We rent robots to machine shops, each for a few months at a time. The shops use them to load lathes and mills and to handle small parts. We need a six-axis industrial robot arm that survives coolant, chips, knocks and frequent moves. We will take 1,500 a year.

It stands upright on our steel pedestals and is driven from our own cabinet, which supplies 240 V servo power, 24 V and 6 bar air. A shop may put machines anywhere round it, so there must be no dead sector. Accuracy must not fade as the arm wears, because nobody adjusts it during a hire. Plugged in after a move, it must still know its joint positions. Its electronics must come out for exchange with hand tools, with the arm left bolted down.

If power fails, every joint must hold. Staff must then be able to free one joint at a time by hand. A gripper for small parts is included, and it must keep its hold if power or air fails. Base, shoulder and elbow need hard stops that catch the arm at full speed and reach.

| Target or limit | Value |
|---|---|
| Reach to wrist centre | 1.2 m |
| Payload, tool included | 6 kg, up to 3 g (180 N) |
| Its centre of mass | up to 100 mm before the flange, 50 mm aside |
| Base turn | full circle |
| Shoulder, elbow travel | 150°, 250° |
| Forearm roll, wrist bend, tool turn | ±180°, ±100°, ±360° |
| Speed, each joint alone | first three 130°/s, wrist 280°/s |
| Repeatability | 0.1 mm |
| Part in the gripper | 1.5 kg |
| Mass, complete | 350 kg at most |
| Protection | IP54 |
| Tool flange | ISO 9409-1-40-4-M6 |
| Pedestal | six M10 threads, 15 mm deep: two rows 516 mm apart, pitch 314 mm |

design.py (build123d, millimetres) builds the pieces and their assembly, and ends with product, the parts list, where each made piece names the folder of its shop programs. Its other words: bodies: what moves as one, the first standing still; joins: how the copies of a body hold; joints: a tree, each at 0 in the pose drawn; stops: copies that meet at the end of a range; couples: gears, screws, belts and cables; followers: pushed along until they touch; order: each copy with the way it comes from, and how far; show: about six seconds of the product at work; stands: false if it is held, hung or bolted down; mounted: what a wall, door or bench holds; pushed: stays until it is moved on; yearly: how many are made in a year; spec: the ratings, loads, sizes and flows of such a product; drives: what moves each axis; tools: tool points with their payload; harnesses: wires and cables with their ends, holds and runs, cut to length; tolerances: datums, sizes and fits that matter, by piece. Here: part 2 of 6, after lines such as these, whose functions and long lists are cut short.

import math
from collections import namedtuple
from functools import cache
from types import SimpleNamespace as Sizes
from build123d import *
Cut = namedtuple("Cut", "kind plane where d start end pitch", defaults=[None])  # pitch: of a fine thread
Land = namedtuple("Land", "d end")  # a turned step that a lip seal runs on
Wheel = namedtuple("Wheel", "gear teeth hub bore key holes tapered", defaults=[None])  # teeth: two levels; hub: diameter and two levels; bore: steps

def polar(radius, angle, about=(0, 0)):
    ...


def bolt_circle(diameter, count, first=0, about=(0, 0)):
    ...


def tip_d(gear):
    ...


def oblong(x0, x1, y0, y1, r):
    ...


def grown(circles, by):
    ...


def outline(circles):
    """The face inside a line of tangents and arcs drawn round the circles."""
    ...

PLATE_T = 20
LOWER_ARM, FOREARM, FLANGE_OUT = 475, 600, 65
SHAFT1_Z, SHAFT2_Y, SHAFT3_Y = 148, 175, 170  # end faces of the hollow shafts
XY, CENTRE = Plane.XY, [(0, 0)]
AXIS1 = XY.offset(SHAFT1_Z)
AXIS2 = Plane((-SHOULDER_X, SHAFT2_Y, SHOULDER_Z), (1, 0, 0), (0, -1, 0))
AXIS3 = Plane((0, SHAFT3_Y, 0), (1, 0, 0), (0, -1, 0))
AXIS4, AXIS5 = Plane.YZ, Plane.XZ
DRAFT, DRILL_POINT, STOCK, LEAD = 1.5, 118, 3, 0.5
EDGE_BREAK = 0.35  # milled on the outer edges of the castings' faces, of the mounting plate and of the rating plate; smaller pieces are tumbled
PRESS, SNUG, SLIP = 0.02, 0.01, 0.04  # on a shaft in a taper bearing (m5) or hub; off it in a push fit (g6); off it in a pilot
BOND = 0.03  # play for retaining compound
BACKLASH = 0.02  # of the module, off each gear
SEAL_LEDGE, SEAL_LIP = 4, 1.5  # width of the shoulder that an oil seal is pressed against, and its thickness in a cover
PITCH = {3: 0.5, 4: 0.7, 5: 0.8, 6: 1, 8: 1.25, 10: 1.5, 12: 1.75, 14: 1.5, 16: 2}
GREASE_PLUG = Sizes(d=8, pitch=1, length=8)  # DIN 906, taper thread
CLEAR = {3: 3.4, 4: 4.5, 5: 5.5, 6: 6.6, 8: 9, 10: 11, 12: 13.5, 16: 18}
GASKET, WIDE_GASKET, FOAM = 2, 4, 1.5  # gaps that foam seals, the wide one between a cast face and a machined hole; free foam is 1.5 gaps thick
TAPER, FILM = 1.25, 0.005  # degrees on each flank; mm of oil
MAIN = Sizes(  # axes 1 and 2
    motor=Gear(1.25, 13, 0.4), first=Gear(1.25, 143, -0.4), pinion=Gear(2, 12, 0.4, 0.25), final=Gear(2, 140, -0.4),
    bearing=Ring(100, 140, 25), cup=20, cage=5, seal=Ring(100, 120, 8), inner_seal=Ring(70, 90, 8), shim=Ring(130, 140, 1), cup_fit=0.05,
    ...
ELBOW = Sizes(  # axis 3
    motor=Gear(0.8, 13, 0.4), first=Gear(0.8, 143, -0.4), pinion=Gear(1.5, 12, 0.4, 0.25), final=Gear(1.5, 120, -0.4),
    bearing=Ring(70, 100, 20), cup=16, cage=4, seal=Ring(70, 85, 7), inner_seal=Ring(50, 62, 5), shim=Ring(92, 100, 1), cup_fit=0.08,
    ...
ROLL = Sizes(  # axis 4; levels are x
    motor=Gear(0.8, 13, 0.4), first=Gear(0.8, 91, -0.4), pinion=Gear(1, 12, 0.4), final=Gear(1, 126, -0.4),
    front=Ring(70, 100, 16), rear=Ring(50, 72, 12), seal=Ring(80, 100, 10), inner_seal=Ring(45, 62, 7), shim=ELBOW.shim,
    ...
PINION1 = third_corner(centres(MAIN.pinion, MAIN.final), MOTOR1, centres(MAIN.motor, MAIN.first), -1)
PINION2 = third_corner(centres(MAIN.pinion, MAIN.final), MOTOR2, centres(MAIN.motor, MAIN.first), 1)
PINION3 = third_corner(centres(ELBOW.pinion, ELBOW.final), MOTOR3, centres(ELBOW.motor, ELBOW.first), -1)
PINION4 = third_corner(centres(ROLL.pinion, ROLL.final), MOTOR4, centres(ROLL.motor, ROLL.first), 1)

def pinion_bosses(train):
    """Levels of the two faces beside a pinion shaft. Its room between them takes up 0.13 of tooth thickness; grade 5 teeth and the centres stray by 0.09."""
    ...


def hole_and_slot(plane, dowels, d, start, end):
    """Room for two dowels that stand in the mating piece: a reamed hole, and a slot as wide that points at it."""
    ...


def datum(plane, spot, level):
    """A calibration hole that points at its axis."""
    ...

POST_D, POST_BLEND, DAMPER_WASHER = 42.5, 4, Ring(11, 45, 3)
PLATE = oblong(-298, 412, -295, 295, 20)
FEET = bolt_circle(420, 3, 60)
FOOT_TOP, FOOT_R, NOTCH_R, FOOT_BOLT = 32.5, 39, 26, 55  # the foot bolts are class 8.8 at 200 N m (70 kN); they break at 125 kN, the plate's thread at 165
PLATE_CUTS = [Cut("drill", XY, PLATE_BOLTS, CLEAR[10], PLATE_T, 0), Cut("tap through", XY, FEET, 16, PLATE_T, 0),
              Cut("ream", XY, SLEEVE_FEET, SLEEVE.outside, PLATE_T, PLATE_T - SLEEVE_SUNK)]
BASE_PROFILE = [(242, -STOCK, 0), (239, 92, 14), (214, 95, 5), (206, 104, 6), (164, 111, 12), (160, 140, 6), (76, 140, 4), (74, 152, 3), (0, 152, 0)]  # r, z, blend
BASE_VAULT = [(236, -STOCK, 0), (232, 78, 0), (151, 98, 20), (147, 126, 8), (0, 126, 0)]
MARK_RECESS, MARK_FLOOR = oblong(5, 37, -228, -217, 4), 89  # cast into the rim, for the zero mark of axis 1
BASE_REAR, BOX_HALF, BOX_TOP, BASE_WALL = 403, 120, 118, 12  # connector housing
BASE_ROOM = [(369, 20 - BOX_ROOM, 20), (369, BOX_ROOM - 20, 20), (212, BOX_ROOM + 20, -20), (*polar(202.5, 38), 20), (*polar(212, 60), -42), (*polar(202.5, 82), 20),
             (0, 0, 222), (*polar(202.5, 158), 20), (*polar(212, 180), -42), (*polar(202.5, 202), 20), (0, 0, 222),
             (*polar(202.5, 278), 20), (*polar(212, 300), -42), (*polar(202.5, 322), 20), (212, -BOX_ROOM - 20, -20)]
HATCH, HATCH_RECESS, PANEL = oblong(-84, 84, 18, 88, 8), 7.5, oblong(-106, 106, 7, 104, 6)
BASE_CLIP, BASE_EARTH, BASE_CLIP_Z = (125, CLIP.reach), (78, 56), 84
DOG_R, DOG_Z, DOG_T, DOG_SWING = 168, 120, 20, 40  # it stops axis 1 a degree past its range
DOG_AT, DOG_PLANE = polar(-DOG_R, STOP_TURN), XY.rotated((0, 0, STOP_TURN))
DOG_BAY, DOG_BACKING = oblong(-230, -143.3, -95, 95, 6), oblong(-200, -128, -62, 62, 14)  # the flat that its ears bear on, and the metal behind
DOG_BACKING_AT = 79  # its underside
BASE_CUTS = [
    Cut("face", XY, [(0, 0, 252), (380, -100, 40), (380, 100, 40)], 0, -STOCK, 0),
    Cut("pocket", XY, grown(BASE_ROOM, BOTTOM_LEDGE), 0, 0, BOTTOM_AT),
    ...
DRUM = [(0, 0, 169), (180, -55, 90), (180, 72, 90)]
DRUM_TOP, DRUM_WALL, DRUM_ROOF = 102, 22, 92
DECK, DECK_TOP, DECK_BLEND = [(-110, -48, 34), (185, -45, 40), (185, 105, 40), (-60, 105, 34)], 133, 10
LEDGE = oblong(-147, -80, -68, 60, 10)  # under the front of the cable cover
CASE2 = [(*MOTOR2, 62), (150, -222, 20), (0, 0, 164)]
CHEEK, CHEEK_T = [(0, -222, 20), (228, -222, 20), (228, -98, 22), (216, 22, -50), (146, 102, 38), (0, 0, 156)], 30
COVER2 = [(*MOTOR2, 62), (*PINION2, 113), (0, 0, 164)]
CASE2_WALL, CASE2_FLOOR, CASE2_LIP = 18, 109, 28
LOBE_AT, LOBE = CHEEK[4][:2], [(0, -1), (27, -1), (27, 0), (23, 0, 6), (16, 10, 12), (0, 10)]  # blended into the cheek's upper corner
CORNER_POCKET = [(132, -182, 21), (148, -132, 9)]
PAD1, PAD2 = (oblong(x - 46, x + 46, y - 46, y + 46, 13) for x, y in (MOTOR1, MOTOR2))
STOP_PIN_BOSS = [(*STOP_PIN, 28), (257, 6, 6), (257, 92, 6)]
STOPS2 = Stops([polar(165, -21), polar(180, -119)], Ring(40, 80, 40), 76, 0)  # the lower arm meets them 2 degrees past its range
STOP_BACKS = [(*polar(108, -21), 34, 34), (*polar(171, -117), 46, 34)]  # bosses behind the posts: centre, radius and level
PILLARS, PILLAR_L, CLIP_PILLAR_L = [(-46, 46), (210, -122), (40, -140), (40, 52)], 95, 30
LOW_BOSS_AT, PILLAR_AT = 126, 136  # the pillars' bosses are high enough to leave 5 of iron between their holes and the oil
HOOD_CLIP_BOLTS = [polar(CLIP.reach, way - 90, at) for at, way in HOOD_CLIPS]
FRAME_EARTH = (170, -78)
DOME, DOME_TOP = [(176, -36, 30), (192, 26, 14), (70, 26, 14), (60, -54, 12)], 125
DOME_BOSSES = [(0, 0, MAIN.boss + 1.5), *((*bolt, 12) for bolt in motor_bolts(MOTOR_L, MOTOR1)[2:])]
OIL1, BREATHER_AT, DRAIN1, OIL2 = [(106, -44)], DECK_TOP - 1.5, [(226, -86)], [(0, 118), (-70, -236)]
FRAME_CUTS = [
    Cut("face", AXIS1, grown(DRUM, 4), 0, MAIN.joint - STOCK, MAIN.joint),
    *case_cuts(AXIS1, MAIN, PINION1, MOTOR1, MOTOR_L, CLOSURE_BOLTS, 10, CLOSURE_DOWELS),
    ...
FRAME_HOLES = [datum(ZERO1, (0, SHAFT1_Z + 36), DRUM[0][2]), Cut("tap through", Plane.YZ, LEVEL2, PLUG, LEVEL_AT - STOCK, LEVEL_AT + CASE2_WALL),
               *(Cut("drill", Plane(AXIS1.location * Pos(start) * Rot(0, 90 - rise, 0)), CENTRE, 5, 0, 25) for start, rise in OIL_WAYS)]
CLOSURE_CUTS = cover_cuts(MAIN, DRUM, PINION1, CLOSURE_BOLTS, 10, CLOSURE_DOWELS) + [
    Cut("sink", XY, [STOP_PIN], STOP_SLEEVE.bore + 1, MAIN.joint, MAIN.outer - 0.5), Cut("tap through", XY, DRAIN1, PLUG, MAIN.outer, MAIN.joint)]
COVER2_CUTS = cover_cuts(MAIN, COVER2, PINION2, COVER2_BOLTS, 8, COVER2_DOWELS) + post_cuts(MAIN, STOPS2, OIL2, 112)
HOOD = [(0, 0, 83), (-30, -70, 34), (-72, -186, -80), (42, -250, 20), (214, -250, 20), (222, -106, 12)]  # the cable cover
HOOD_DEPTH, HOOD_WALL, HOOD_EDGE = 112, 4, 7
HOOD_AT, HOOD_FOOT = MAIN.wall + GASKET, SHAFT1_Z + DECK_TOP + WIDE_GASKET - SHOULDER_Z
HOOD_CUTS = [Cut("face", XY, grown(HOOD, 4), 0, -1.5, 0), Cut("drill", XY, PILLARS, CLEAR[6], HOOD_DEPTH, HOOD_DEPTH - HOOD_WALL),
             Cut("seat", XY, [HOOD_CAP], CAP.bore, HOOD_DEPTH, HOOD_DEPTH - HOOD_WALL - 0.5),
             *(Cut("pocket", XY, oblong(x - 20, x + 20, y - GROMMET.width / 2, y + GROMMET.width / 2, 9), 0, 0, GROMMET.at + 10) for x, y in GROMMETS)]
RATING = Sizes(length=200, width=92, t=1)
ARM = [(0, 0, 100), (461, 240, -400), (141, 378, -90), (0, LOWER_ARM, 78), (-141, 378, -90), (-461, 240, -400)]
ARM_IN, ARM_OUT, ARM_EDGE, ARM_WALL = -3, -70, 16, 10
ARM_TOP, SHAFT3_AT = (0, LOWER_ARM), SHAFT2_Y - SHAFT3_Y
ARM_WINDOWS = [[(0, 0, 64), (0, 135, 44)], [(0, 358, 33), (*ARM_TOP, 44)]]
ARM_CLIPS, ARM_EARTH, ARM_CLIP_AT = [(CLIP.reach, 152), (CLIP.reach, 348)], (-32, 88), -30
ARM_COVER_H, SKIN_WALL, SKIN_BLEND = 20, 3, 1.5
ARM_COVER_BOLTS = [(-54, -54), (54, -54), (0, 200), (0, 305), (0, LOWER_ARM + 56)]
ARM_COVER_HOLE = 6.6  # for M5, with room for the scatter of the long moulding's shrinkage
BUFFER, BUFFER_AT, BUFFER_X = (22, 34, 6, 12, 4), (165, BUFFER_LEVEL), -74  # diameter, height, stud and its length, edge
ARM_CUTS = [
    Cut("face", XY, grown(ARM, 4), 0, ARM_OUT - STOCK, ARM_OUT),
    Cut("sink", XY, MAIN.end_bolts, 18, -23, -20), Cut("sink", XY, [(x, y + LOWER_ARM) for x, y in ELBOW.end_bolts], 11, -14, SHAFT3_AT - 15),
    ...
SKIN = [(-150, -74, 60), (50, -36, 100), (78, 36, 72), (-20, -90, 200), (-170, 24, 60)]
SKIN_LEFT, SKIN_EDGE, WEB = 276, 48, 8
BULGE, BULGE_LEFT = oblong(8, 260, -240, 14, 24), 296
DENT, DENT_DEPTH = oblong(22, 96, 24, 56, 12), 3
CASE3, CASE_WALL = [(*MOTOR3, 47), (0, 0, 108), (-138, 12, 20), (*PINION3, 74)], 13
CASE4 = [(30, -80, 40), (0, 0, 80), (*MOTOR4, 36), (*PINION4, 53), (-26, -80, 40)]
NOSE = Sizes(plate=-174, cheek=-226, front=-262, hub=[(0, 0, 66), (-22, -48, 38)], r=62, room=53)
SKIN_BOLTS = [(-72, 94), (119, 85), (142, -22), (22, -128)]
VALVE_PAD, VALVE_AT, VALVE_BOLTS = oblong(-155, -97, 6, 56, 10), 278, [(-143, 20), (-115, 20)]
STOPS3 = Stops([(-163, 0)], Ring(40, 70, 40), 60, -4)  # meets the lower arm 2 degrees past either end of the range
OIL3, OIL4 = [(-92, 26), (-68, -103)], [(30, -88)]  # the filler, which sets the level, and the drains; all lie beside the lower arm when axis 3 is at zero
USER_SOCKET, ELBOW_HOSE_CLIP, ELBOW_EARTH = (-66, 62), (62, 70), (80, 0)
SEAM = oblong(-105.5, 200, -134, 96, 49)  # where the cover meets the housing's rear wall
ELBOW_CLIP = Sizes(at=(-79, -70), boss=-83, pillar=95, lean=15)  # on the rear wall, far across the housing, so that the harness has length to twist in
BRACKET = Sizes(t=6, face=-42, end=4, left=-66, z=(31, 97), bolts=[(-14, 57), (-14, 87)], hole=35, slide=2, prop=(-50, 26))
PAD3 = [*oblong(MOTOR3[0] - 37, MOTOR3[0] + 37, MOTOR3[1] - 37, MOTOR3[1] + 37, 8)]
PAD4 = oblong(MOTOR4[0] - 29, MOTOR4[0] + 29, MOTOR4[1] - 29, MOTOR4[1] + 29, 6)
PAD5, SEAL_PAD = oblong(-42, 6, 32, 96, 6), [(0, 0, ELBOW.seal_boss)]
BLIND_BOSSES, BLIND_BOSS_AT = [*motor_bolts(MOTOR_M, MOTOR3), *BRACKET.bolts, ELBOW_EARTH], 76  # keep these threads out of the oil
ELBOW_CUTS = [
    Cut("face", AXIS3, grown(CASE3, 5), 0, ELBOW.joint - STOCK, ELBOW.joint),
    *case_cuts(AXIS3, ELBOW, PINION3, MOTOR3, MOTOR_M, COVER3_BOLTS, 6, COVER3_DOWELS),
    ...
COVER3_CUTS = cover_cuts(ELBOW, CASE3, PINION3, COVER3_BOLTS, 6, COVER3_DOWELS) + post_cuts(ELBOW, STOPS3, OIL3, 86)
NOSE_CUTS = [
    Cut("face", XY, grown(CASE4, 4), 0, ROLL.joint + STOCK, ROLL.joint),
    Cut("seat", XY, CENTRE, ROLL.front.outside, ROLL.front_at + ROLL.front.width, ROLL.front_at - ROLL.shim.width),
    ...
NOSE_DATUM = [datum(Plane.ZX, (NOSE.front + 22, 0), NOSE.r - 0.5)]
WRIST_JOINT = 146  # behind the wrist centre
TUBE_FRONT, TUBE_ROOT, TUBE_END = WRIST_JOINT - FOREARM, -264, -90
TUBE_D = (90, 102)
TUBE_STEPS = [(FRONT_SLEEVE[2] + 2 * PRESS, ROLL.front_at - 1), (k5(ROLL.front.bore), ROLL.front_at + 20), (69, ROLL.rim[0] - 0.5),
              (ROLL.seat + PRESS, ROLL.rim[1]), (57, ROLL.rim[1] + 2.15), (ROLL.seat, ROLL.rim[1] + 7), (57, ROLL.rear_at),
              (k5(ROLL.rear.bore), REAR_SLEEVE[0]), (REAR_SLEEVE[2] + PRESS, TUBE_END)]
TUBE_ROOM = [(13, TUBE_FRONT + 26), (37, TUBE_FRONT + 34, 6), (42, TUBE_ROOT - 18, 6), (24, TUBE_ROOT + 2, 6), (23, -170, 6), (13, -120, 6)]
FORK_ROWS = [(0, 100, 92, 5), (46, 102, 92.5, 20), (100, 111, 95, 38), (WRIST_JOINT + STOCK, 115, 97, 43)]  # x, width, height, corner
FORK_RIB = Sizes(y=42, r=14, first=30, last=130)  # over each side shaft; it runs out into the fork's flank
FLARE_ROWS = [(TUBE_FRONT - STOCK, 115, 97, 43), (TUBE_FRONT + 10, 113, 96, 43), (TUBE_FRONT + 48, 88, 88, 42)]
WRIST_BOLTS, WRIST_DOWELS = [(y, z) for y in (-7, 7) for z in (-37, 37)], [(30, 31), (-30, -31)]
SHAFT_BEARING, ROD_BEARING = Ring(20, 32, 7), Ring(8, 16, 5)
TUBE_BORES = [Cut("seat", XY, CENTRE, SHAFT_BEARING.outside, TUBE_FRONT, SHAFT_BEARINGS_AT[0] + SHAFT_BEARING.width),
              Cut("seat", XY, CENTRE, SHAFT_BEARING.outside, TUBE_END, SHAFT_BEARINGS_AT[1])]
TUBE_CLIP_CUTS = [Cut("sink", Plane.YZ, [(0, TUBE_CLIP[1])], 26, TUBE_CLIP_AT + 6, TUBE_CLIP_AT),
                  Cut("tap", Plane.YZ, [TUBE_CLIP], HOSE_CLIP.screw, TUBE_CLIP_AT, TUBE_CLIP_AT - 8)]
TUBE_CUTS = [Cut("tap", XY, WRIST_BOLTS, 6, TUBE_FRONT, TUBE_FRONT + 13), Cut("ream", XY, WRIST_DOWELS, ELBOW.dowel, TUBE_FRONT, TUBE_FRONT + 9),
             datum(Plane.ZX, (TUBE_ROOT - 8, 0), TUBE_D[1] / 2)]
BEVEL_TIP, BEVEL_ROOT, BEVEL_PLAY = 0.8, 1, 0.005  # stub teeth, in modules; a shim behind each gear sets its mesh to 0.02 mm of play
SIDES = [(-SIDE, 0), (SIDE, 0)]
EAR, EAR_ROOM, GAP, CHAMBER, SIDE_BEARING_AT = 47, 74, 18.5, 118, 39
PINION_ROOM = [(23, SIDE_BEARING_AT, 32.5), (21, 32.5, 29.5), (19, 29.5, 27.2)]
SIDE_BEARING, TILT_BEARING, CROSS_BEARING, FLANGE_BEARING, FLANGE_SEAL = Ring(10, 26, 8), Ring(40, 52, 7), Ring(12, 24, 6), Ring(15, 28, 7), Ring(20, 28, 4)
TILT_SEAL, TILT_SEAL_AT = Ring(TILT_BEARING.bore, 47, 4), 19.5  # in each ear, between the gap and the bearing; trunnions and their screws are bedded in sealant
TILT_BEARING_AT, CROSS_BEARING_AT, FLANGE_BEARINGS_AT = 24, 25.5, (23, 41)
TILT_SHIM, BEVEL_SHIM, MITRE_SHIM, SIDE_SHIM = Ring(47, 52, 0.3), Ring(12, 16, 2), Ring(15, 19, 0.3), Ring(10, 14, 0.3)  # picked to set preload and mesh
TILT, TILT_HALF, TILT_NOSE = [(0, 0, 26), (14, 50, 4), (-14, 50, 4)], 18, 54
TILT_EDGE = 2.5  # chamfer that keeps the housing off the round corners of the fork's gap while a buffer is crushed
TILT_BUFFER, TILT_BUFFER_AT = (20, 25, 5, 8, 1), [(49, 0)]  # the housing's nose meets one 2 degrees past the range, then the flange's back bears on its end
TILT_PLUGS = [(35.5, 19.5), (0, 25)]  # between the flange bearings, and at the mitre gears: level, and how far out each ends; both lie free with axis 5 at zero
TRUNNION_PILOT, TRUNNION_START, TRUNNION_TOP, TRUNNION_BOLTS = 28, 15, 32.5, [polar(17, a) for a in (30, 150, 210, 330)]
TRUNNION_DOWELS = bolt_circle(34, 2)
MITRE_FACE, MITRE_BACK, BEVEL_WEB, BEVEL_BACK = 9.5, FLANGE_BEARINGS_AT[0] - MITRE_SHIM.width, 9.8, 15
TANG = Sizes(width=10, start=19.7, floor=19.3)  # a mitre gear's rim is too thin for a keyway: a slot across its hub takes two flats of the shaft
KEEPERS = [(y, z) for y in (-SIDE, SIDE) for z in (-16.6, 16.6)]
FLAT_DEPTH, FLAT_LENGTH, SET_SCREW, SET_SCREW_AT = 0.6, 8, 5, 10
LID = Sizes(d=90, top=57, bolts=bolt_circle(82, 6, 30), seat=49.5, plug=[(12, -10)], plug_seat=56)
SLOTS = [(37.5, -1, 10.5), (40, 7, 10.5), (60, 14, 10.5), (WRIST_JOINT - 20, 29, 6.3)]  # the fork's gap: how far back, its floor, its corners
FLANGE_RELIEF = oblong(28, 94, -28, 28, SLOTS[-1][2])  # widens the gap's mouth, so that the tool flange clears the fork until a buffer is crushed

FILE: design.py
FORK_CUTS = [
    Cut("face", AXIS4, oblong(-62, 62, -52, 52, 10), 0, WRIST_JOINT + STOCK, WRIST_JOINT),
    Cut("pocket", AXIS4, [(*side, 23) for side in SIDES], 0, WRIST_JOINT, CHAMBER),
    Cut("seat", AXIS4, SIDES, SIDE_BEARING.outside, CHAMBER, SIDE_BEARING_AT), *(Cut("sink", AXIS4, SIDES, *step) for step in PINION_ROOM),
    Cut("seat", AXIS4, CENTRE, ROD_BEARING.outside + BOND, CHAMBER, CHAMBER - ROD_BEARING.width), Cut("sink", AXIS4, CENTRE, 13, CHAMBER - 5, CHAMBER - 6),
    Cut("tap", AXIS4, KEEPERS, 5, CHAMBER, CHAMBER - 9), Cut("drill", AXIS4, WRIST_BOLTS, CLEAR[6], WRIST_JOINT, WRIST_JOINT - 20),
    *hole_and_slot(AXIS4, WRIST_DOWELS, ELBOW.dowel, WRIST_JOINT, WRIST_JOINT - 9), datum(XY, (0, -25), FORK_ROWS[0][2] / 2 + 0.2),
    *(cut for s in (-1, 1) for cut in (
        Cut("sink", AXIS5, CENTRE, LID.d + 1, s * (EAR + 7), s * EAR), Cut("sink", AXIS5, CENTRE, EAR_ROOM, s * EAR, s * (TILT_BEARING_AT + TILT_BEARING.width)),
        Cut("seat", AXIS5, CENTRE, TILT_BEARING.outside, s * (TILT_BEARING_AT + TILT_BEARING.width), s * (TILT_BEARING_AT - TILT_SHIM.width)),
        Cut("seat", AXIS5, CENTRE, TILT_SEAL.outside, s * (TILT_BEARING_AT - TILT_SHIM.width), s * TILT_SEAL_AT),
        Cut("sink", AXIS5, CENTRE, TILT_SEAL.outside - SEAL_LEDGE, s * TILT_SEAL_AT, s * (GAP - 1)), Cut("tap", AXIS5, LID.bolts, 3, s * EAR, s * (EAR - 7)),
        *(Cut("pocket", XY, oblong(-60, back, -GAP, GAP, corner), 0, s * 50, s * floor) for back, floor, corner in SLOTS),
        Cut("pocket", XY, FLANGE_RELIEF, 0, s * 50, s * SLOTS[-1][1]),
        Cut("tap", XY, TILT_BUFFER_AT, TILT_BUFFER[2], s * SLOTS[-2][1], s * (SLOTS[-2][1] - 9))))]
TILT_CUTS = [
    Cut("seat", XY, CENTRE, FLANGE_BEARING.outside, TILT_NOSE, FLANGE_BEARINGS_AT[1]), Cut("sink", XY, CENTRE, 24, FLANGE_BEARINGS_AT[1], FLANGE_BEARINGS_AT[0] + 6),
    Cut("seat", XY, CENTRE, FLANGE_BEARING.outside, -27, FLANGE_BEARINGS_AT[0] + FLANGE_BEARING.width),
    Cut("seat", AXIS5, CENTRE, TRUNNION_PILOT, TILT_HALF, -TILT_HALF - 0.5),
    *(Cut("tap", AXIS5, TRUNNION_BOLTS, 3, s * TILT_HALF, s * (TILT_HALF - 7)) for s in (-1, 1)),
    Cut("ream", AXIS5, TRUNNION_DOWELS, 3, TILT_HALF, TILT_HALF - 6)]
TILT_DATUMS = [datum(Plane.YZ, (0, 0), TILT[0][2]), datum(Plane.YZ, (0, 33), 21.5)]  # of axes 5 and 6
TILT_PORTS = [Cut("tap through", Plane.YZ, [(0, level)], GREASE_PLUG.d, -flank - 2, -11, GREASE_PLUG.pitch) for level, flank in TILT_PLUGS]
TANG_CUTS = [Cut("pocket", XY, oblong(*sorted((s * (TANG.width - SLIP) / 2, s * 19)), -14, 14, 6.5), 0, TANG.start, FLANGE_BEARINGS_AT[0]) for s in (-1, 1)]
MITRE_CUTS = [Cut("pocket", XY, oblong(-TANG.width / 2, TANG.width / 2, -16, 16, 4.5), 0, MITRE_BACK, TANG.floor)]
TRUNNION_CUTS = [Cut("drill", XY, TRUNNION_BOLTS, CLEAR[3], TRUNNION_TOP, TILT_HALF)]
DRIVE_TRUNNION_CUTS = TRUNNION_CUTS + [Cut("ream through", XY, TRUNNION_DOWELS, 3, TRUNNION_TOP, TILT_HALF)]
LID_CUTS = [Cut("sink", XY, LID.bolts, 6, LID.top - 2, LID.seat), Cut("drill", XY, LID.bolts, CLEAR[3], LID.seat, EAR),
            Cut("sink", XY, LID.plug, 11, LID.top, LID.plug_seat)]
LID_PORT = Cut("tap through", XY, LID.plug, GREASE_PLUG.d, LID.plug_seat, EAR + 4, GREASE_PLUG.pitch)
TOOL_BOLTS, TOOL_PIN, FLANGE_BACK = bolt_circle(40, 4, 45), [(-20, 0)], 58  # ISO 9409-1-40-4-M6
FLANGE_CUTS = [Cut("tap through", XY, TOOL_BOLTS, 6, FLANGE_OUT, FLANGE_BACK), Cut("ream through", XY, TOOL_PIN, 6, FLANGE_OUT, FLANGE_BACK)]
FLANGE_D = 50
FLANGE_DATUM = datum(Plane.YZ, (0, (FLANGE_BACK + FLANGE_OUT) / 2), FLANGE_D / 2)

# ---------------------------------------------------------------- gripper and its valves
ADAPTER, ADAPTER_T, GRIPPER_BOLTS = oblong(-45, 45, -25, 25, 5), 20, [(-32, 0), (32, 0)]
ADAPTER_NECK = 12  # keeps the plate and its screws off the fork at both ends of axis 5
NECK_SHAPE = oblong(-FLANGE_D / 2, FLANGE_D / 2, -FLANGE_D / 2, FLANGE_D / 2, 15)  # its corners leave a wall round the flange's screws
ADAPTER_GRIP = 13.5  # under the heads of the flange's screws
ADAPTER_CUTS = [Cut("sink", XY, TOOL_BOLTS, 11, ADAPTER_T, ADAPTER_GRIP), Cut("drill", XY, TOOL_BOLTS, CLEAR[6], ADAPTER_GRIP, 0),
                Cut("drill", XY, GRIPPER_BOLTS, CLEAR[6], ADAPTER_T, ADAPTER_NECK), Cut("ream through", XY, TOOL_PIN, 6, ADAPTER_T, 0)]
GRIPPER = Sizes(length=90, width=50, height=73, jaw=20, jaw_at=30, stroke=10, port=29, inlet=8)  # the inlet is on its far side
VALVE_PLATE, VALVE_T = [(-141, 14, 14), (-108, -22, -14), (-80, -114, 10), (-6, -114, 10), (18, 24, -14), (86, 58, 20), (-80, 62, 10), (-141, 42, 14)], 5
AIR_CHAIN = {  # in the order of the flow: where each stands, and the way it flows
    "Shut-off valve": ((-44, 52), 0), "Air filter": ((44, 58), 0), "Regulator": ((-72, -66), 270),
    "Non-return valve": ((-12, -62), 90), "Solenoid valve": ((-44, 10), 180), "Flow control": ((-39, -62), 270)}
VALVE_FIX, VALVE_PORT, VALVE_H, LUG_T = 29, 14, 26, 7
VALVE_SCREWS = [polar(s * VALVE_FIX, way, at) for at, way in AIR_CHAIN.values() for s in (-1, 1)]
GUARD = [(-112, 40, 14), (-80, -114, 12), (-6, -114, 12), (96, 58, 20), (-92, 100, 14)]  # covers the valves and the loops of their hoses
GUARD_PILLARS, GUARD_H = [(-90, 28), (-80, -114), (-6, -114), (96, 58)], 100
GUARD_AT = VALVE_AT + VALVE_T + GUARD_H  # 12 above the highest hose


# ================================================================ features
def tub(plane, circles, start, end, edge=0, draft=DRAFT):
    """An outline raised from one level to another with draft, its far edge rounded."""
    with BuildPart() as raised:
        extrude(outline(circles), abs(end - start), dir=(0, 0, 1), taper=draft)
        if edge:
            fillet(raised.faces().sort_by(Axis.Z)[-1].edges(), edge)
        if end < start:
            mirror(about=Plane.XY, mode=Mode.REPLACE)
    return raised.part.moved(plane.offset(start).location)


def section(corners):
    """Half section of a round body from corners (r, z) or (r, z, blend), to revolve about z."""
    with BuildSketch(Plane.XZ) as half:
        with BuildLine():
            Polyline(*[c[:2] for c in corners], close=True)
        make_face()
        for r, z, *blend in corners:
            if blend and blend[0]:
                fillet(half.vertices().sort_by_distance((r, z, 0))[0], blend[0])
    return half.sketch


def stepped(start, steps, inside=False, lead=LEAD):
    """Corners (r, z) along turned steps, with a lead-in chamfer on every edge that stands out: on a seal's land, the 30 degree ramp of DIN 3760."""
    way, points = -1 if inside else 1, []
    for k, (d, end) in enumerate(steps):
        for j, level, inward in ((k - 1, start, 1), (k + 1, end, -1)):
            rise = way * (d - steps[j][0]) / 2 if 0 <= j < len(steps) else 9
            chamfer, ramp = min(lead, rise / 2), round(1 + round(d) / 55, 1) + (d - round(d)) / 2
            if round(d) == TILT_SEAL.bore:
                ramp /= 2  # the lip of this thin seal stands in half as far
            if rise <= 0.3 or not d:
                points.append((d / 2, level))
            elif isinstance(steps[k], Land):
                points += [(d / 2 - ramp, level), (d / 2, level + inward * 1.75 * ramp)][::inward]
            else:
                points += [(d / 2 - way * chamfer, level), (d / 2, level + inward * chamfer)][:1 + bool(chamfer)][::inward]
        start = end
    return points


def turned(start, outside, bore=None, lead=LEAD):
    return section(stepped(start, outside, False, lead) + stepped(start, bore or [(0, outside[-1][1])], True, lead)[::-1])


def places(plane, spots, level, way=1):
    """A location on each spot, its z along the plane's normal or (way -1) against it."""
    return [plane.location * Pos(x, y, level) * Rot(0 if way > 0 else 180, 0, 0) for x, y in spots]


def pitch_of(cut):
    return cut.pitch or PITCH.get(cut.d)


def pilot_of(cut):
    """Diameter of the drill before a tap or reamer, and how much deeper it goes in a blind hole."""
    if cut.kind.startswith("tap"):
        return round(cut.d - pitch_of(cut), 1), 3 * pitch_of(cut)
    return cut.d - 0.15, 0


def machine(cuts):
    """Takes the machined features off the part that is being built."""
    tools = []
    for cut in cuts:
        r, depth, way = cut.d / 2, abs(cut.end - cut.start), math.copysign(1, cut.start - cut.end)
        if cut.kind in ("face", "pocket"):
            tools.append(Solid.extrude(cut.plane.offset(cut.end) * outline(cut.where), cut.plane.z_dir * way * (depth + 1)))
            continue
        corners = [(0, 0), (r + LEAD, 0), (r, -LEAD), (r, -depth)] if cut.kind in ("seat", "lead") else [(0, 0), (r, 0), (r, -depth)]
        if cut.kind in ("tap", "ream"):
            drill, more = pilot_of(cut)
            corners += [(drill / 2, -depth)] * bool(more) + [(drill / 2, -depth - more), (0, -depth - more - drill / 2 / math.tan(math.radians(DRILL_POINT / 2)))]
        else:
            corners += [(0, -depth)]
        tool = Solid.revolve(Face(Wire.make_polygon([(x, 0, z) for x, z in corners])), 360, Axis.Z)
        tools += [tool.moved(place) for place in places(cut.plane, cut.where, cut.start, way)]
    add(tools, mode=Mode.SUBTRACT)


def half_tooth(module, teeth, shift, play, radius):
    """Half the angle, in degrees, that an involute tooth of 20 degrees covers at that radius."""
    pressure = math.radians(20)
    there = math.acos(min(1, module * teeth / 2 * math.cos(pressure) / radius))
    return math.degrees((math.pi / 2 + 2 * shift * math.tan(pressure) - play) / teeth + math.tan(pressure) - pressure - math.tan(there) + there)


def tapered_play(gear, level, middle):
    """What a tapered tooth lacks at a level, in modules: the pinion's grows thicker into the gear case, the wheel's thinner."""
    return FILM / gear.module - math.copysign(1, gear.shift) * 2 * math.tan(math.radians(TAPER)) * (level - middle) / gear.module


def toothed(gear, level, play=BACKLASH):
    """The outline of a spur gear, a tooth on +x."""
    tip = tip_d(gear) / 2
    root, base = tip - (2.25 - gear.stub) * gear.module, gear.module * gear.teeth / 2 * math.cos(math.radians(20))
    radii = [max(root, base) + (tip - max(root, base)) * t for t in (0, 0.4, 1)]
    flank = [(r, half_tooth(*gear[:3], play, r)) for r in radii]
    edges, step = [], 360 / gear.teeth
    for k in range(gear.teeth):
        for side in (-1, 1):
            points = [(*polar(r, k * step + side * half), level) for r, half in flank]
            edges.append(Edge.make_three_point_arc(*points))
            if base > root:
                edges.append(Edge.make_line(points[0], (*polar(root, k * step + side * flank[0][1]), level)))
        for r, first, last in ((tip, -flank[2][1], flank[2][1]), (root, flank[0][1], step - flank[0][1])):
            edges.append(Edge.make_line((*polar(r, k * step + first), level), (*polar(r, k * step + last), level)))
    return Face(Wire(edges))


def spur(gear, start, end, rim=False, tapered=None):
    """Adds a spur gear or, with rim, only its toothed rim, round a disc of disc_d. tapered: the level of the middle of its mesh."""
    if tapered is None:
        teeth = Solid.extrude(toothed(gear, start), (0, 0, end - start))
    else:
        teeth = Solid.make_loft([toothed(gear, level, tapered_play(gear, level, tapered)).outer_wire() for level in (start, end)], ruled=True)
    add(teeth - Solid.make_cylinder(disc_d(gear) / 2 - 1, end - start, XY.offset(start)) if rim else teeth)


def disc_d(gear):
    return tip_d(gear) - 6 * gear.module


def bevel_point(gear, height, part=1.0):
    """(r, z) of a point at that height over the pitch cone, at the heel (part 1) or nearer the apex, which is the origin."""
    cone, reach = math.atan2(gear.teeth, gear.mate), gear.module * math.hypot(gear.teeth, gear.mate) / 2
    return part * (reach * math.sin(cone) + height * math.cos(cone)), part * (reach * math.cos(cone) - height * math.sin(cone))


def bevel_sizes(gear):
    """Heights of tip and root at the heel, and the toe's part of the cone's length."""
    return (BEVEL_TIP + gear.shift) * gear.module, (gear.shift - BEVEL_ROOT) * gear.module, 1 - 2 * gear.face / gear.module / math.hypot(gear.teeth, gear.mate)


def bevel_flank(gear):
    """Half a tooth gap at the heel, from the root outward: (half width, height)."""
    tip, root, _ = bevel_sizes(gear)
    teeth = gear.teeth * math.hypot(gear.teeth, gear.mate) / gear.mate
    pitch, points = gear.module * teeth / 2, []
    for t in (0, 0.2, 0.3, 0.4, 0.5, 0.6, 0.72, 0.86, 1, 1.25):
        r = pitch + root + t * (tip - root)
        along, across = polar(r, 180 / teeth - max(half_tooth(gear.module, teeth, gear.shift, BEVEL_PLAY, r), 6 / teeth))
        points.append((across, along - pitch))
    return points


def bevel_teeth(gear):
    """Cuts the gaps of straight bevel teeth."""
    flank, ends = bevel_flank(gear), []
    for part in (bevel_sizes(gear)[2] - 0.05, 1.05):
        corners = [(s * u * part, *bevel_point(gear, h, part)) for s in (1, -1) for u, h in flank[::s]]
        ends.append([(r, u, z) for u, r, z in corners])
    sides = [[ends[0][k - 1], ends[0][k], ends[1][k], ends[1][k - 1]] for k in range(len(ends[0]))]
    gap = Solid(Shell([Face(Wire.make_polygon(corners)) for corners in ends + sides]))
    add([gap.rotate(Axis.Z, 360 * (k + 0.5) / gear.teeth) for k in range(gear.teeth)], mode=Mode.SUBTRACT)


def keyseat_length(key):
    return key.length + key.width * (key.form == "B")


def keyseat(key, shaft, level):
    """A seat for a DIN 6885 key, on the +x side of a shaft."""
    with BuildSketch(Plane.YZ.offset(shaft / 2 - key.sunk)) as seat:
        with Locations((0, level)):
            SlotOverall(keyseat_length(key), key.width, rotation=90)
    extrude(seat.sketch, key.height, mode=Mode.SUBTRACT)


def keyway_top(key, bore):
    return bore / 2 + key.height - key.sunk + 0.2


def keyway(key, bore):
    Box(keyway_top(key, bore), key.width, 1200, align=(Align.MIN, Align.CENTER, Align.CENTER), mode=Mode.SUBTRACT)


def flat(shaft, level):
    """A flat for a set screw, on the +x side of a shaft."""
    with Locations((shaft / 2, 0, level)):
        Box(2 * FLAT_DEPTH, shaft, FLAT_LENGTH, mode=Mode.SUBTRACT)


def hexagon(across, start, end, mode=Mode.ADD):
    with BuildSketch(XY.offset(start)) as flats:
        RegularPolygon(across / 2, 6, major_radius=False)
    extrude(flats.sketch, end - start, mode=mode)


def block(circles, start, end, mode=Mode.ADD):
    extrude(XY.offset(start) * outline(circles), end - start, dir=(0, 0, 1), mode=mode)


def keep_between(low, high):
    """Trims the part that is being built to low < x < high."""
    with Locations(((low + high) / 2, 0, 0)):
        Box(high - low, 2000, 2000, mode=Mode.INTERSECT)


def barrel_section(plane, width, height, corner):
    """Section of wrist and forearm: its sides lean in from the parting line."""
    top = width / 2 - height / 2 * math.tan(math.radians(DRAFT))
    with BuildSketch(plane) as sketch:
        Polygon((width / 2, 0), (top, height / 2), (-top, height / 2), (-width / 2, 0), (-top, -height / 2), (top, -height / 2), align=None)
        fillet([v for v in sketch.vertices() if abs(v.Y) > 1], corner)
    return sketch.sketch


# ================================================================ base
def make_mounting_plate():
    with BuildPart() as plate:
        extrude(outline(PLATE), PLATE_T)
        chamfer(plate.faces().sort_by(Axis.Z)[-1].edges(), EDGE_BREAK)
        machine(PLATE_CUTS)
    return plate.part


@cache
def base_outside():
    with BuildPart() as base:
        revolve(section([(0, -STOCK)] + BASE_PROFILE), Axis.Z)
        add(tub(XY, oblong(100, BASE_REAR + 60, -BOX_HALF, BOX_HALF, 25), -STOCK, BOX_TOP, 12))
        add([tub(DOG_PLANE, DOG_BAY, 145, DOG_Z - 4, 3), tub(XY, MARK_RECESS, MARK_FLOOR + 8, MARK_FLOOR, 2)], mode=Mode.SUBTRACT)
        add([tub(DOG_PLANE, [(-DOG_R, 0, 28), (30 - DOG_R, 0, 40)], 90, DOG_Z - 2, 1.5), tub(XY, [(*DOG_AT, 18)], DOG_Z - 3, DOG_Z + 2)])  # post of the stop dog
        for x, y in FEET:
            add(tub(XY, [(x, y, FOOT_R)], -STOCK, FOOT_TOP - 1, 4))
            add(tub(XY, [(1.04 * x, 1.04 * y, NOTCH_R + 2), (1.3 * x, 1.3 * y, NOTCH_R + 12)], 124, FOOT_TOP + 2, 5), mode=Mode.SUBTRACT)
        keep_between(-300, BASE_REAR + STOCK)
    return base.part


@cache
def base_room():
    with BuildPart() as room:
        revolve(section([(0, -STOCK)] + BASE_VAULT), Axis.Z)
        add(tub(XY, oblong(100, BASE_REAR + 60, 10 - BOX_HALF, BOX_HALF - 10, 25), -STOCK, BOX_TOP - BASE_WALL, 10))
        add(tub(XY, BASE_ROOM, -STOCK, 130), mode=Mode.INTERSECT)
        add([tub(XY, [boss], 130, BASE_CLIP_Z - 2) for boss in ((*BASE_CLIP, 12), (*BASE_EARTH, 10))], mode=Mode.SUBTRACT)
        add(tub(DOG_PLANE, DOG_BACKING, 130, DOG_BACKING_AT, 6), mode=Mode.SUBTRACT)
    return room.part


def base_hatch():
    with BuildPart() as hatch:
        add(tub(Plane.YZ, HATCH, BASE_REAR + STOCK, BASE_REAR - 22))
        add(tub(Plane.YZ, grown(HATCH, HATCH_RECESS), BASE_REAR + STOCK, BASE_REAR - WIDE_GASKET))
    return hatch.part


def foam_frame(circles, gap, width=7):
    """A gasket inside an outline, as thick as it is cut."""
    block(circles, 0, FOAM * gap)
    block(grown(circles, -width), 0, FOAM * gap, Mode.SUBTRACT)


def make_hatch_gasket():
    with BuildPart() as gasket:
        foam_frame(grown(HATCH, HATCH_RECESS - 0.5), WIDE_GASKET)
    return gasket.part


def make_base():
    with BuildPart() as base:
        add(base_outside())
        add([base_room(), base_hatch()], mode=Mode.SUBTRACT)
        machine(BASE_CUTS)
    return base.part


# ================================================================ frame
@cache
def frame_outside():
    rim = MAIN.joint - STOCK
    with BuildPart() as frame:
        add(tub(AXIS1, DRUM, rim, DRUM_TOP, 22))
        add(tub(AXIS1, DECK, DRUM_TOP - 6, DECK_TOP, 7, draft=18))
        fillet(frame.edges(Select.NEW), DECK_BLEND)
        add(tub(AXIS1, LEDGE, DRUM_TOP - 6, DECK_TOP, 3, draft=6))
        add([tub(AXIS2, grown(COVER2, 1), CASE2_LIP + 3, rim), tub(AXIS2, CASE2, CASE2_LIP, MAIN.wall, 14)])
        add(tub(AXIS2, CHEEK, MAIN.wall - CHEEK_T, MAIN.wall, 10))
        add(tub(AXIS2, CORNER_POCKET, CASE2_LIP - 1, CASE2_FLOOR - 6, 5), mode=Mode.SUBTRACT)
        add([tub(AXIS2, [(*at, 9)], MAIN.wall - 1, PILLAR_AT) for at in PILLARS + HOOD_CLIP_BOLTS])
        add([tub(AXIS2, [boss], MAIN.wall - 1, LOW_BOSS_AT) for boss in ((0, 0, MAIN.seal_boss), (*FRAME_EARTH, 9))])
        add(AXIS2.location * Pos(*LOBE_AT, MAIN.wall) * revolve(section(LOBE), Axis.Z, mode=Mode.PRIVATE))
        add(tub(AXIS1, PAD1, DECK_TOP - 10, MAIN.motor_at + STOCK))
        add(tub(AXIS2, PAD2, MAIN.wall - 20, MAIN.motor_at + STOCK))
    return frame.part


def gear_room(plane, train, shape, floor, pinion):
    """The oil room of a gear case, with a boss for each bearing."""
    with BuildPart() as room:
        add(tub(plane, shape, train.joint - STOCK, floor, 4, draft=1))
        add(tub(plane, [(0, 0, train.boss)], floor + 2, train.boss_faces[1], 2), mode=Mode.SUBTRACT)
        add(tub(plane, [(*pinion, train.small_boss)], floor + 2, pinion_bosses(train)[1], 2), mode=Mode.SUBTRACT)
    return room.part


def oil_dome():
    foot = pinion_bosses(MAIN)[1]
    with BuildPart() as dome:
        add(tub(AXIS1, DOME, foot - 1, DOME_TOP, 4))
        add([tub(AXIS1, [boss], DOME_TOP + 1, foot - 2) for boss in DOME_BOSSES], mode=Mode.SUBTRACT)
        add(tub(AXIS1, [(*PINION1, 25)], DOME_TOP + 1, foot, 2), mode=Mode.SUBTRACT)
    return dome.part


@cache
def frame_rooms():
    with BuildPart() as drum:
        add([gear_room(AXIS1, MAIN, grown(DRUM, -DRUM_WALL), DRUM_ROOF, PINION1), oil_dome()])
        add(tub(AXIS1, STOP_PIN_BOSS, DRUM_ROOF + 1, MAIN.joint - STOCK - 1), mode=Mode.SUBTRACT)
    return [drum.part, gear_room(AXIS2, MAIN, grown(COVER2, -CASE2_WALL), CASE2_FLOOR, PINION2)]


def make_frame():
    with BuildPart() as frame:
        add(frame_outside())
        add(frame_rooms(), mode=Mode.SUBTRACT)
        machine(FRAME_CUTS + FRAME_HOLES)
    return frame.part


def damper_post(stops, root):
    tip, lean = stops.seat - stops.sleeve.width - STOCK, math.tan(math.radians(DRAFT))
    with BuildPart() as post:
        revolve(section([(0, root), (stops.collar / 2, root), (stops.collar / 2 - lean * (root - stops.seat), stops.seat, 2), (POST_D / 2, stops.seat, POST_BLEND),
                         (POST_D / 2 - lean * (stops.seat - tip), tip), (0, tip)]), Axis.Z)
    return post.part


def gear_cover(train, shape, wall, pinion, cuts, pads=(), lands=(), bosses=(), stops=None):
    """A lid of a gear case: a rim with lands, a thinner field with pads, a boss for each bearing, and the dampers' posts. Without cuts, its casting."""
    field, posts = train.joint - 4, stops.posts if stops else []
    bosses = [(0, 0, train.boss, train.boss_faces[0]), (*pinion, train.small_boss, pinion_bosses(train)[0]), *bosses]
    with BuildPart() as cover:
        add([tub(XY, shape, field, train.outer - STOCK, 6), tub(XY, shape, field, train.joint + STOCK)])
        with BuildPart(mode=Mode.SUBTRACT):
            add(tub(XY, grown(shape, -wall), train.joint + STOCK, field, 3))
            for pad in pads:
                add(tub(XY, [pad], field - 1, train.joint - 0.5), mode=Mode.SUBTRACT)
            for land in lands:
                add(tub(XY, land, field - 1, train.joint + STOCK + 1), mode=Mode.SUBTRACT)
        for post in posts:
            add(tub(XY, [(*post, stops.collar / 2 + 2)], field, train.outer - STOCK * (not cuts)))
        if cuts:
            machine(cuts[:2])
        add([tub(XY, [boss[:3]], field - 1, boss[3], 2) for boss in bosses])
        for post in posts:
            block([(*post, stops.collar / 2 + 0.5)], train.outer - STOCK, field - 1)  # the step that the face mill leaves
            add(Pos(*post) * damper_post(stops, field - 1))
        if cuts:
            machine(cuts[2:])
    return cover.part


def make_closure(cuts=CLOSURE_CUTS):
    return gear_cover(MAIN, DRUM, DRUM_WALL, PINION1, cuts, lands=[grown(STOP_PIN_BOSS, -2)])


def make_shoulder_cover(cuts=COVER2_CUTS):
    return gear_cover(MAIN, COVER2, CASE2_WALL, PINION2, cuts, [(*OIL2[0], 14), *((*at, 100) for at in STOPS2.posts)], bosses=STOP_BACKS, stops=STOPS2)


def hood_body(inset=0):
    return tub(XY, grown(HOOD, -inset), HOOD_CUTS[0].start, HOOD_DEPTH - inset, HOOD_EDGE - inset)


def make_cable_cover():
    with BuildPart() as cover:
        add(hood_body())
        add(hood_body(HOOD_WALL), mode=Mode.SUBTRACT)
        split(bisect_by=Plane.XZ.offset(-HOOD_FOOT), keep=Keep.BOTTOM)
        machine(HOOD_CUTS)
    return cover.part


FOOT_GASKET_TOP = HOOD_FOOT + (FOAM - 1) * WIDE_GASKET


def make_cable_cover_gasket():
    with BuildPart() as gasket:
        foam_frame(grown(HOOD, 1), GASKET, 8)
        split(bisect_by=Plane.XZ.offset(-FOOT_GASKET_TOP), keep=Keep.BOTTOM)
    return gasket.part


def make_foot_gasket():
    front, rear, side = HOOD[3][0] - 32, HOOD[5][0] + 13, 12
    with BuildPart() as gasket:
        block(oblong(front, rear, -GASKET, HOOD_DEPTH + 1, 1), 0, FOAM * WIDE_GASKET)
        block(oblong(front + side, rear - side, -20, HOOD_DEPTH - 7, 4), 0, FOAM * WIDE_GASKET, Mode.SUBTRACT)
    return gasket.part


def make_rating_plate():
    with BuildPart() as plate:
        with BuildSketch():
            RectangleRounded(RATING.length, RATING.width, 3)
        extrude(amount=RATING.t)
        chamfer(plate.faces().sort_by(Axis.Z)[-1].edges(), EDGE_BREAK)
    return plate.part


# ================================================================ lower arm
@cache
def arm_outside():
    with BuildPart() as arm:
        add(tub(XY, ARM, ARM_OUT - STOCK, ARM_IN, ARM_EDGE))
        add(tub(XY, [(0, 0, 66)], ARM_IN - 2, 4, 2))
        add(tub(Plane.YZ, [(*BUFFER_AT, 12)], BUFFER_X + 11, BUFFER_X))
        add(tub(XY, [(*ARM_TOP, 50)], ARM_IN - 2, SHAFT3_AT + 3, 2))
    return arm.part


@cache
def arm_room():
    floor = ARM_IN - ARM_WALL
    with BuildPart() as room:
        add(tub(XY, grown(ARM, -ARM_WALL), ARM_OUT + ARM_WALL, floor, ARM_EDGE - ARM_WALL))
        add(tub(XY, [(0, 0, 60)], floor + 1, -22, 3), mode=Mode.SUBTRACT)
        for boss in ARM_CLIPS + [ARM_EARTH]:
            add(tub(XY, [(*boss, 10)], floor + 1, ARM_CLIP_AT), mode=Mode.SUBTRACT)
        for window in ARM_WINDOWS:
            add(tub(XY, window, ARM_OUT + ARM_WALL + 1, ARM_OUT - 30))
    return room.part


def make_lower_arm():
    with BuildPart() as arm:
        add(arm_outside())
        add(arm_room(), mode=Mode.SUBTRACT)
        machine(ARM_CUTS)
    return arm.part


def arm_cover_body(inset=0):
    """The cover's outside or, with inset, the room under it; its screws sit in wells."""
    with BuildPart() as body:
        add(tub(XY, grown(ARM, -1 - inset), GASKET, ARM_COVER_H - inset, ARM_EDGE - inset))
        add([tub(XY, [(*bolt, 6.5 + inset)], ARM_COVER_H + 1, SKIN_WALL - 2 * inset) for bolt in ARM_COVER_BOLTS], mode=Mode.SUBTRACT)
        fillet(body.edges(Select.NEW).filter_by_position(Axis.Z, ARM_COVER_H / 2, ARM_COVER_H + 1), SKIN_BLEND + SKIN_WALL - inset)
    return body.part


def cover_feet(bolts, d, rim):
    """The screws draw a cover down on these, which leaves the gasket its gap."""
    return [tub(XY, [(*bolt, d / 2)], rim, rim - GASKET) for bolt in bolts]

ARM_COVER_FEET, ELBOW_COVER_FEET = (ARM_COVER_BOLTS, 17.5, GASKET), (SKIN_BOLTS, 14, ELBOW.wall + GASKET)


def make_arm_cover_gasket():
    with BuildPart() as gasket:
        foam_frame(grown(ARM, -1.5), GASKET)
    return gasket.part


def make_arm_cover():
    with BuildPart() as cover:
        add(arm_cover_body())
        add(arm_cover_body(SKIN_WALL), mode=Mode.SUBTRACT)
        add(cover_feet(*ARM_COVER_FEET))
        with Locations(*ARM_COVER_BOLTS):
            Hole(ARM_COVER_HOLE / 2)
    return cover.part


# ================================================================ elbow
@cache
def elbow_outside():
    with BuildPart() as housing:
        add(tub(AXIS3, SKIN, ELBOW.wall, SKIN_LEFT, SKIN_EDGE))
        keep_between(-300, ROLL.wall)
        add(tub(AXIS3, SKIN, ELBOW.wall, ELBOW.wall - WEB, 3))
        add(tub(AXIS3, grown(CASE3, 2), ELBOW.wall - 4, ELBOW.joint - STOCK))
        add(tub(AXIS3, VALVE_PAD, SKIN_LEFT - 12, VALVE_AT + STOCK))
        add([tub(AXIS3, pad, ELBOW.wall - 1, ELBOW.motor_at + 2) for pad in (PAD3, PAD5, SEAL_PAD, [(*ELBOW_EARTH, 9)])])
        add([tub(AXIS4, [boss], ROLL.wall - 1, ROLL.pads) for boss in ((0, 0, ROLL.seal_boss), (*BRACKET.prop, 9))])
        add([tub(AXIS4, PAD4, ROLL.wall - 1, ROLL.motor_at + STOCK), tub(AXIS4, [(*ELBOW_CLIP.at, 8)], ROLL.wall - 1, ELBOW_CLIP.boss)])
        keep_between(ROLL.joint - STOCK, 300)
    return housing.part


@cache
def elbow_rooms():
    with BuildPart() as room:
        add(tub(AXIS4, grown(CASE4, -CASE_WALL), ROLL.joint - STOCK, ROLL.floor, 4, draft=1))
        add(tub(AXIS4, [(0, 0, 44)], ROLL.floor + 2, ROLL.rear_at, 2), mode=Mode.SUBTRACT)
        add(tub(AXIS4, [(*PINION4, 17)], ROLL.floor + 2, ROLL.hub_end, 2), mode=Mode.SUBTRACT)
    with BuildPart() as side_room:
        add(gear_room(AXIS3, ELBOW, grown(CASE3, -CASE_WALL), ELBOW.wall - WEB, PINION3))
        add([tub(AXIS3, [(*at, 9)], ELBOW.wall, BLIND_BOSS_AT, 2) for at in BLIND_BOSSES], mode=Mode.SUBTRACT)
    return [side_room.part, room.part]


def make_elbow_housing():
    with BuildPart() as housing:
        add(elbow_outside())
        add(elbow_rooms(), mode=Mode.SUBTRACT)
        machine(ELBOW_CUTS)
    return housing.part


def make_elbow_gear_cover(cuts=COVER3_CUTS):
    return gear_cover(ELBOW, CASE3, CASE_WALL, PINION3, cuts, [(*OIL3[1], 22), (*STOPS3.posts[0], 112)], stops=STOPS3)


def screw_flutes(bolts, inset):
    floor = ELBOW.wall + GASKET + SKIN_WALL - 2 * inset
    return [tub(XY, [(x, y, 10 + inset), (1.3 * x, 1.3 * y, 16 + inset)], BULGE_LEFT, floor, draft=1) for x, y in bolts]


def elbow_shell(circles, top, edge, inset, flutes):
    """One of the elbow cover's two shells. The room inside is blended into the walls of the screws' flutes."""
    rim = ELBOW.wall + GASKET
    with BuildPart() as shell:
        add(tub(XY, grown(circles, -inset), rim, top - inset, edge - inset))
        if inset:
            add(flutes, mode=Mode.SUBTRACT)
            fillet(shell.edges(Select.NEW).filter_by_position(Axis.Z, rim + 1, top), SKIN_BLEND)
    return shell.part


@cache
def elbow_cover_body(inset=0):
    """The cover's outside or, with inset, the room under it, before its front is opened."""
    with BuildPart() as body:
        add(elbow_shell(grown(SKIN, -2), BULGE_LEFT + 1, SKIN_EDGE + 3, inset, screw_flutes(SKIN_BOLTS[2:], SKIN_WALL + 0.2)))
        add(tub(XY, grown(BULGE, -inset), SKIN_LEFT - 56, BULGE_LEFT - inset, 10 - inset, draft=6), mode=Mode.INTERSECT)
        add(elbow_shell(SKIN, SKIN_LEFT, SKIN_EDGE, inset, screw_flutes(SKIN_BOLTS, SKIN_WALL)))
        if not inset:
            fillet(body.edges(Select.NEW), SKIN_BLEND)  # the root of the bulge
            add(screw_flutes(SKIN_BOLTS, 0), mode=Mode.SUBTRACT)
        add(tub(XY, grown(DENT, inset / 2), SKIN_LEFT + 1 - inset, SKIN_LEFT - DENT_DEPTH - inset, draft=35), mode=Mode.SUBTRACT)
    return body.part


def make_elbow_cover():
    with BuildPart() as cover:
        add(elbow_cover_body())
        add(elbow_cover_body(SKIN_WALL), mode=Mode.SUBTRACT)
        keep_between(ROLL.wall + WIDE_GASKET, 300)
        add(cover_feet(*ELBOW_COVER_FEET))
        with Locations(*places(XY, SKIN_BOLTS, ELBOW.wall + GASKET + SKIN_WALL)):
            Hole(CLEAR[5] / 2, SKIN_WALL + GASKET)
    return cover.part


def make_elbow_cover_gasket():
    with BuildPart() as gasket:
        foam_frame(grown(SKIN, -0.5), GASKET)
        with Locations(*SKIN_BOLTS):
            Cylinder(13, FOAM * GASKET, align=(Align.CENTER, Align.CENTER, Align.MIN))
        for x, y in SKIN_BOLTS:  # it passes inside the cover's feet
            block([(k * x, k * y, ELBOW_COVER_FEET[1] / 2) for k in (1, 1.3)], 0, FOAM * GASKET, Mode.SUBTRACT)
        block(grown(SKIN, -0.5), 0, FOAM * GASKET, Mode.INTERSECT)
        keep_between(ROLL.wall, 300)
    return gasket.part


def make_elbow_seam_gasket():
    with BuildPart() as gasket:
        foam_frame(SEAM, WIDE_GASKET, 10)
        keep_between(-300, SHAFT3_Y - ELBOW.wall - FOAM * GASKET)
    return gasket.part


@cache
def nose_outside():
    with BuildPart() as nose:
        add(tub(XY, grown(CASE4, 0.5), ROLL.joint + STOCK, NOSE.plate - 2, 3))
        add(tub(XY, NOSE.hub, NOSE.plate + 2, NOSE.cheek, 16))
        add(tub(XY, [(0, 0, NOSE.r)], NOSE.cheek + 20, NOSE.front, 7))
    return nose.part


def nose_room(beyond=STOCK):
    rear, front, step = ROLL.joint + beyond, NOSE.front - beyond, ROLL.front_at + ROLL.front.width
    with BuildPart() as room:
        revolve(section([(0, rear), (NOSE.room, rear), (NOSE.room + 1, ROLL.joint + STOCK - 0.1), (NOSE.room - 1, step), (44, step), (43, front), (0, front)]), Axis.Z)
        add(tub(XY, grown(NOSE.hub, -10), NOSE.plate - 1, NOSE.cheek + 10, 6))
    return room.part


def make_nose():
    with BuildPart() as nose:
        add(nose_outside())
        add(nose_room(), mode=Mode.SUBTRACT)
        machine(NOSE_CUTS + NOSE_DATUM)
    return nose.part


# ================================================================ forearm and wrist
@cache
def forearm_outside():
    front = TUBE_FRONT - STOCK
    with BuildPart() as tube:
        revolve(section([(0, front), (TUBE_D[0] / 2, front), (TUBE_D[1] / 2, TUBE_ROOT), (0, TUBE_ROOT)]), Axis.Z)
        loft([barrel_section(XY.offset(z), *sizes) for z, *sizes in FLARE_ROWS])
    return tube.part


def forearm_room(beyond=STOCK):
    front, rear, neck = TUBE_FRONT - beyond, TUBE_END + beyond, TUBE_ROOM[0][0]
    with BuildPart() as room:
        revolve(section([(0, front), (neck, front), *TUBE_ROOM, (neck, rear), (0, rear)]), Axis.Z)
    return room.part


def make_forearm():
    with BuildPart() as tube:
        add(forearm_outside())
        split(bisect_by=XY.offset(TUBE_FRONT))
        revolve(section([(0, TUBE_ROOT - 5), *stepped(TUBE_ROOT - 5, TUBE_STEPS), (0, TUBE_END)]), Axis.Z)
        add(forearm_room(), mode=Mode.SUBTRACT)
        machine(TUBE_BORES + TUBE_CUTS + TUBE_CLIP_CUTS)
        keyseat(ROLL.wheel_key, ROLL.seat, sum(ROLL.rim) / 2)
    return tube.part


@cache
def fork_casting():
    with BuildPart() as fork:
        sections = [barrel_section(AXIS4.offset(x), *sizes) for x, *sizes in FORK_ROWS]
        loft(sections)
        revolve(split(sections[0], Plane.XY, Keep.BOTTOM, mode=Mode.PRIVATE).faces(), Axis.Y, 180)
        rib = revolve(section([(0, FORK_RIB.first), (4, FORK_RIB.first), (FORK_RIB.r, FORK_RIB.first + 22, 20), (FORK_RIB.r, FORK_RIB.last), (0, FORK_RIB.last)]),
                      Axis.Z, mode=Mode.PRIVATE)
        add([AXIS4.location * Pos(s * FORK_RIB.y, 0) * rib for s in (-1, 1)])
    return fork.part


def make_wrist_fork():
    with BuildPart() as fork:
        add(fork_casting())
        machine(FORK_CUTS)
    return fork.part


def make_tilt_housing():
    with BuildPart() as housing:
        extrude(AXIS5 * outline(TILT), TILT_HALF, both=True)
        chamfer(housing.faces().filter_by(Axis.Y).edges(), TILT_EDGE)
        machine(TILT_CUTS + TILT_DATUMS + TILT_PORTS)
    return housing.part


def wrist_cover_section():
    r, pilot = LID.d / 2, EAR_ROOM / 2 - 0.1
    return section([(0, EAR + 4), (pilot - 4, EAR + 4), (pilot - 4, EAR - 1), (pilot, EAR - 1), (pilot, EAR), (r, EAR), (r, LID.top - 4, 4), (20, LID.top, 60), (0, LID.top)])


def make_wrist_cover():
    with BuildPart() as cover:
        revolve(wrist_cover_section(), Axis.Z)
        machine(LID_CUTS + [LID_PORT])
    return cover.part


# ================================================================ gear trains of axes 1 to 4
GUIDE_WALL, GUIDE_SEAT, GUIDE_LIP = 2.5, 2.8, 2


def hollow_shaft_steps(train):
    journal, (first, last) = train.bearing.bore + PRESS, train.backs
    outside = [(train.spigot[0], train.spigot[1] + 0.5), Land(train.bearing.bore, first), (journal, first + train.bearing.width), (train.collar - SLIP, train.web[1]),
               (train.flange, train.rim[1]), (train.collar, last - train.bearing.width), (journal, last), Land(train.inner_seal.bore, train.end)]
    return 0, outside, [(train.bore + 2 * GUIDE_LIP + 0.5, GUIDE_SEAT), (train.bore, train.end)]


def hollow_shaft_cuts(train):
    return [Cut("tap", XY, train.end_bolts, train.end_screw, 0, train.end_thread), Cut("ream", XY, train.end_dowel, train.dowel, 0, 9),
            Cut("tap through", XY, train.wheel_bolts, train.wheel_screw, train.web[1], train.rim[1])]


def hollow_shaft(train):
    with BuildPart() as shaft:
        revolve(turned(*hollow_shaft_steps(train)), Axis.Z)
        machine(hollow_shaft_cuts(train))
    return shaft.part


def make_main_shaft():
    return hollow_shaft(MAIN)


def make_elbow_shaft():
    return hollow_shaft(ELBOW)


def wheel_section(wheel):
    """Half section of a spur wheel under its teeth, with a blend in every inside corner."""
    (first, last), (d, start, end), r = wheel.teeth, wheel.hub, disc_d(wheel.gear) / 2
    blend = min(0.8, 0.8 * (r - d / 2))
    outside = [(d / 2, start), (d / 2, first, blend)] * (start < first) + [(r, first), (r, last)] + [(d / 2, last, blend), (d / 2, end)] * (end > last)
    inside = [(x, z, 2 * (2 * x > min(wheel.bore)[0] + 2 and start + 1 < z < end - 1)) for x, z in stepped(start, wheel.bore, True)]
    return section(outside + inside[::-1])


def spur_wheel(wheel):
    with BuildPart() as part:
        revolve(wheel_section(wheel), Axis.Z)
        if wheel.key:
            keyway(wheel.key, wheel.bore[0][0])
        if wheel.holes:
            machine(wheel.holes)
        spur(wheel.gear, *wheel.teeth, rim=True, tapered=wheel.tapered)
    return part.part


def taper_level(train):
    return sum(train.rim) / 2 if train.travel else None


def final_wheel(train):
    return Wheel(train.final, train.rim, (0, *train.rim), [(train.rim_bore, train.web[0]), (train.collar, train.web[1]), (train.rim_bore, train.rim[1])], None,
                 [Cut("drill", XY, train.wheel_bolts, CLEAR[train.wheel_screw], *train.web)], taper_level(train))


def first_wheel(train):
    (d, circle, count), teeth = train.windows, (train.teeth[1], train.teeth[1] + train.first_width)
    return Wheel(train.first, teeth, (train.hub, teeth[0], train.hub_end), [(train.hub_bore, train.hub_end)], train.key,
                 [Cut("drill", XY, bolt_circle(circle, count, 180 / count), d, *teeth)])
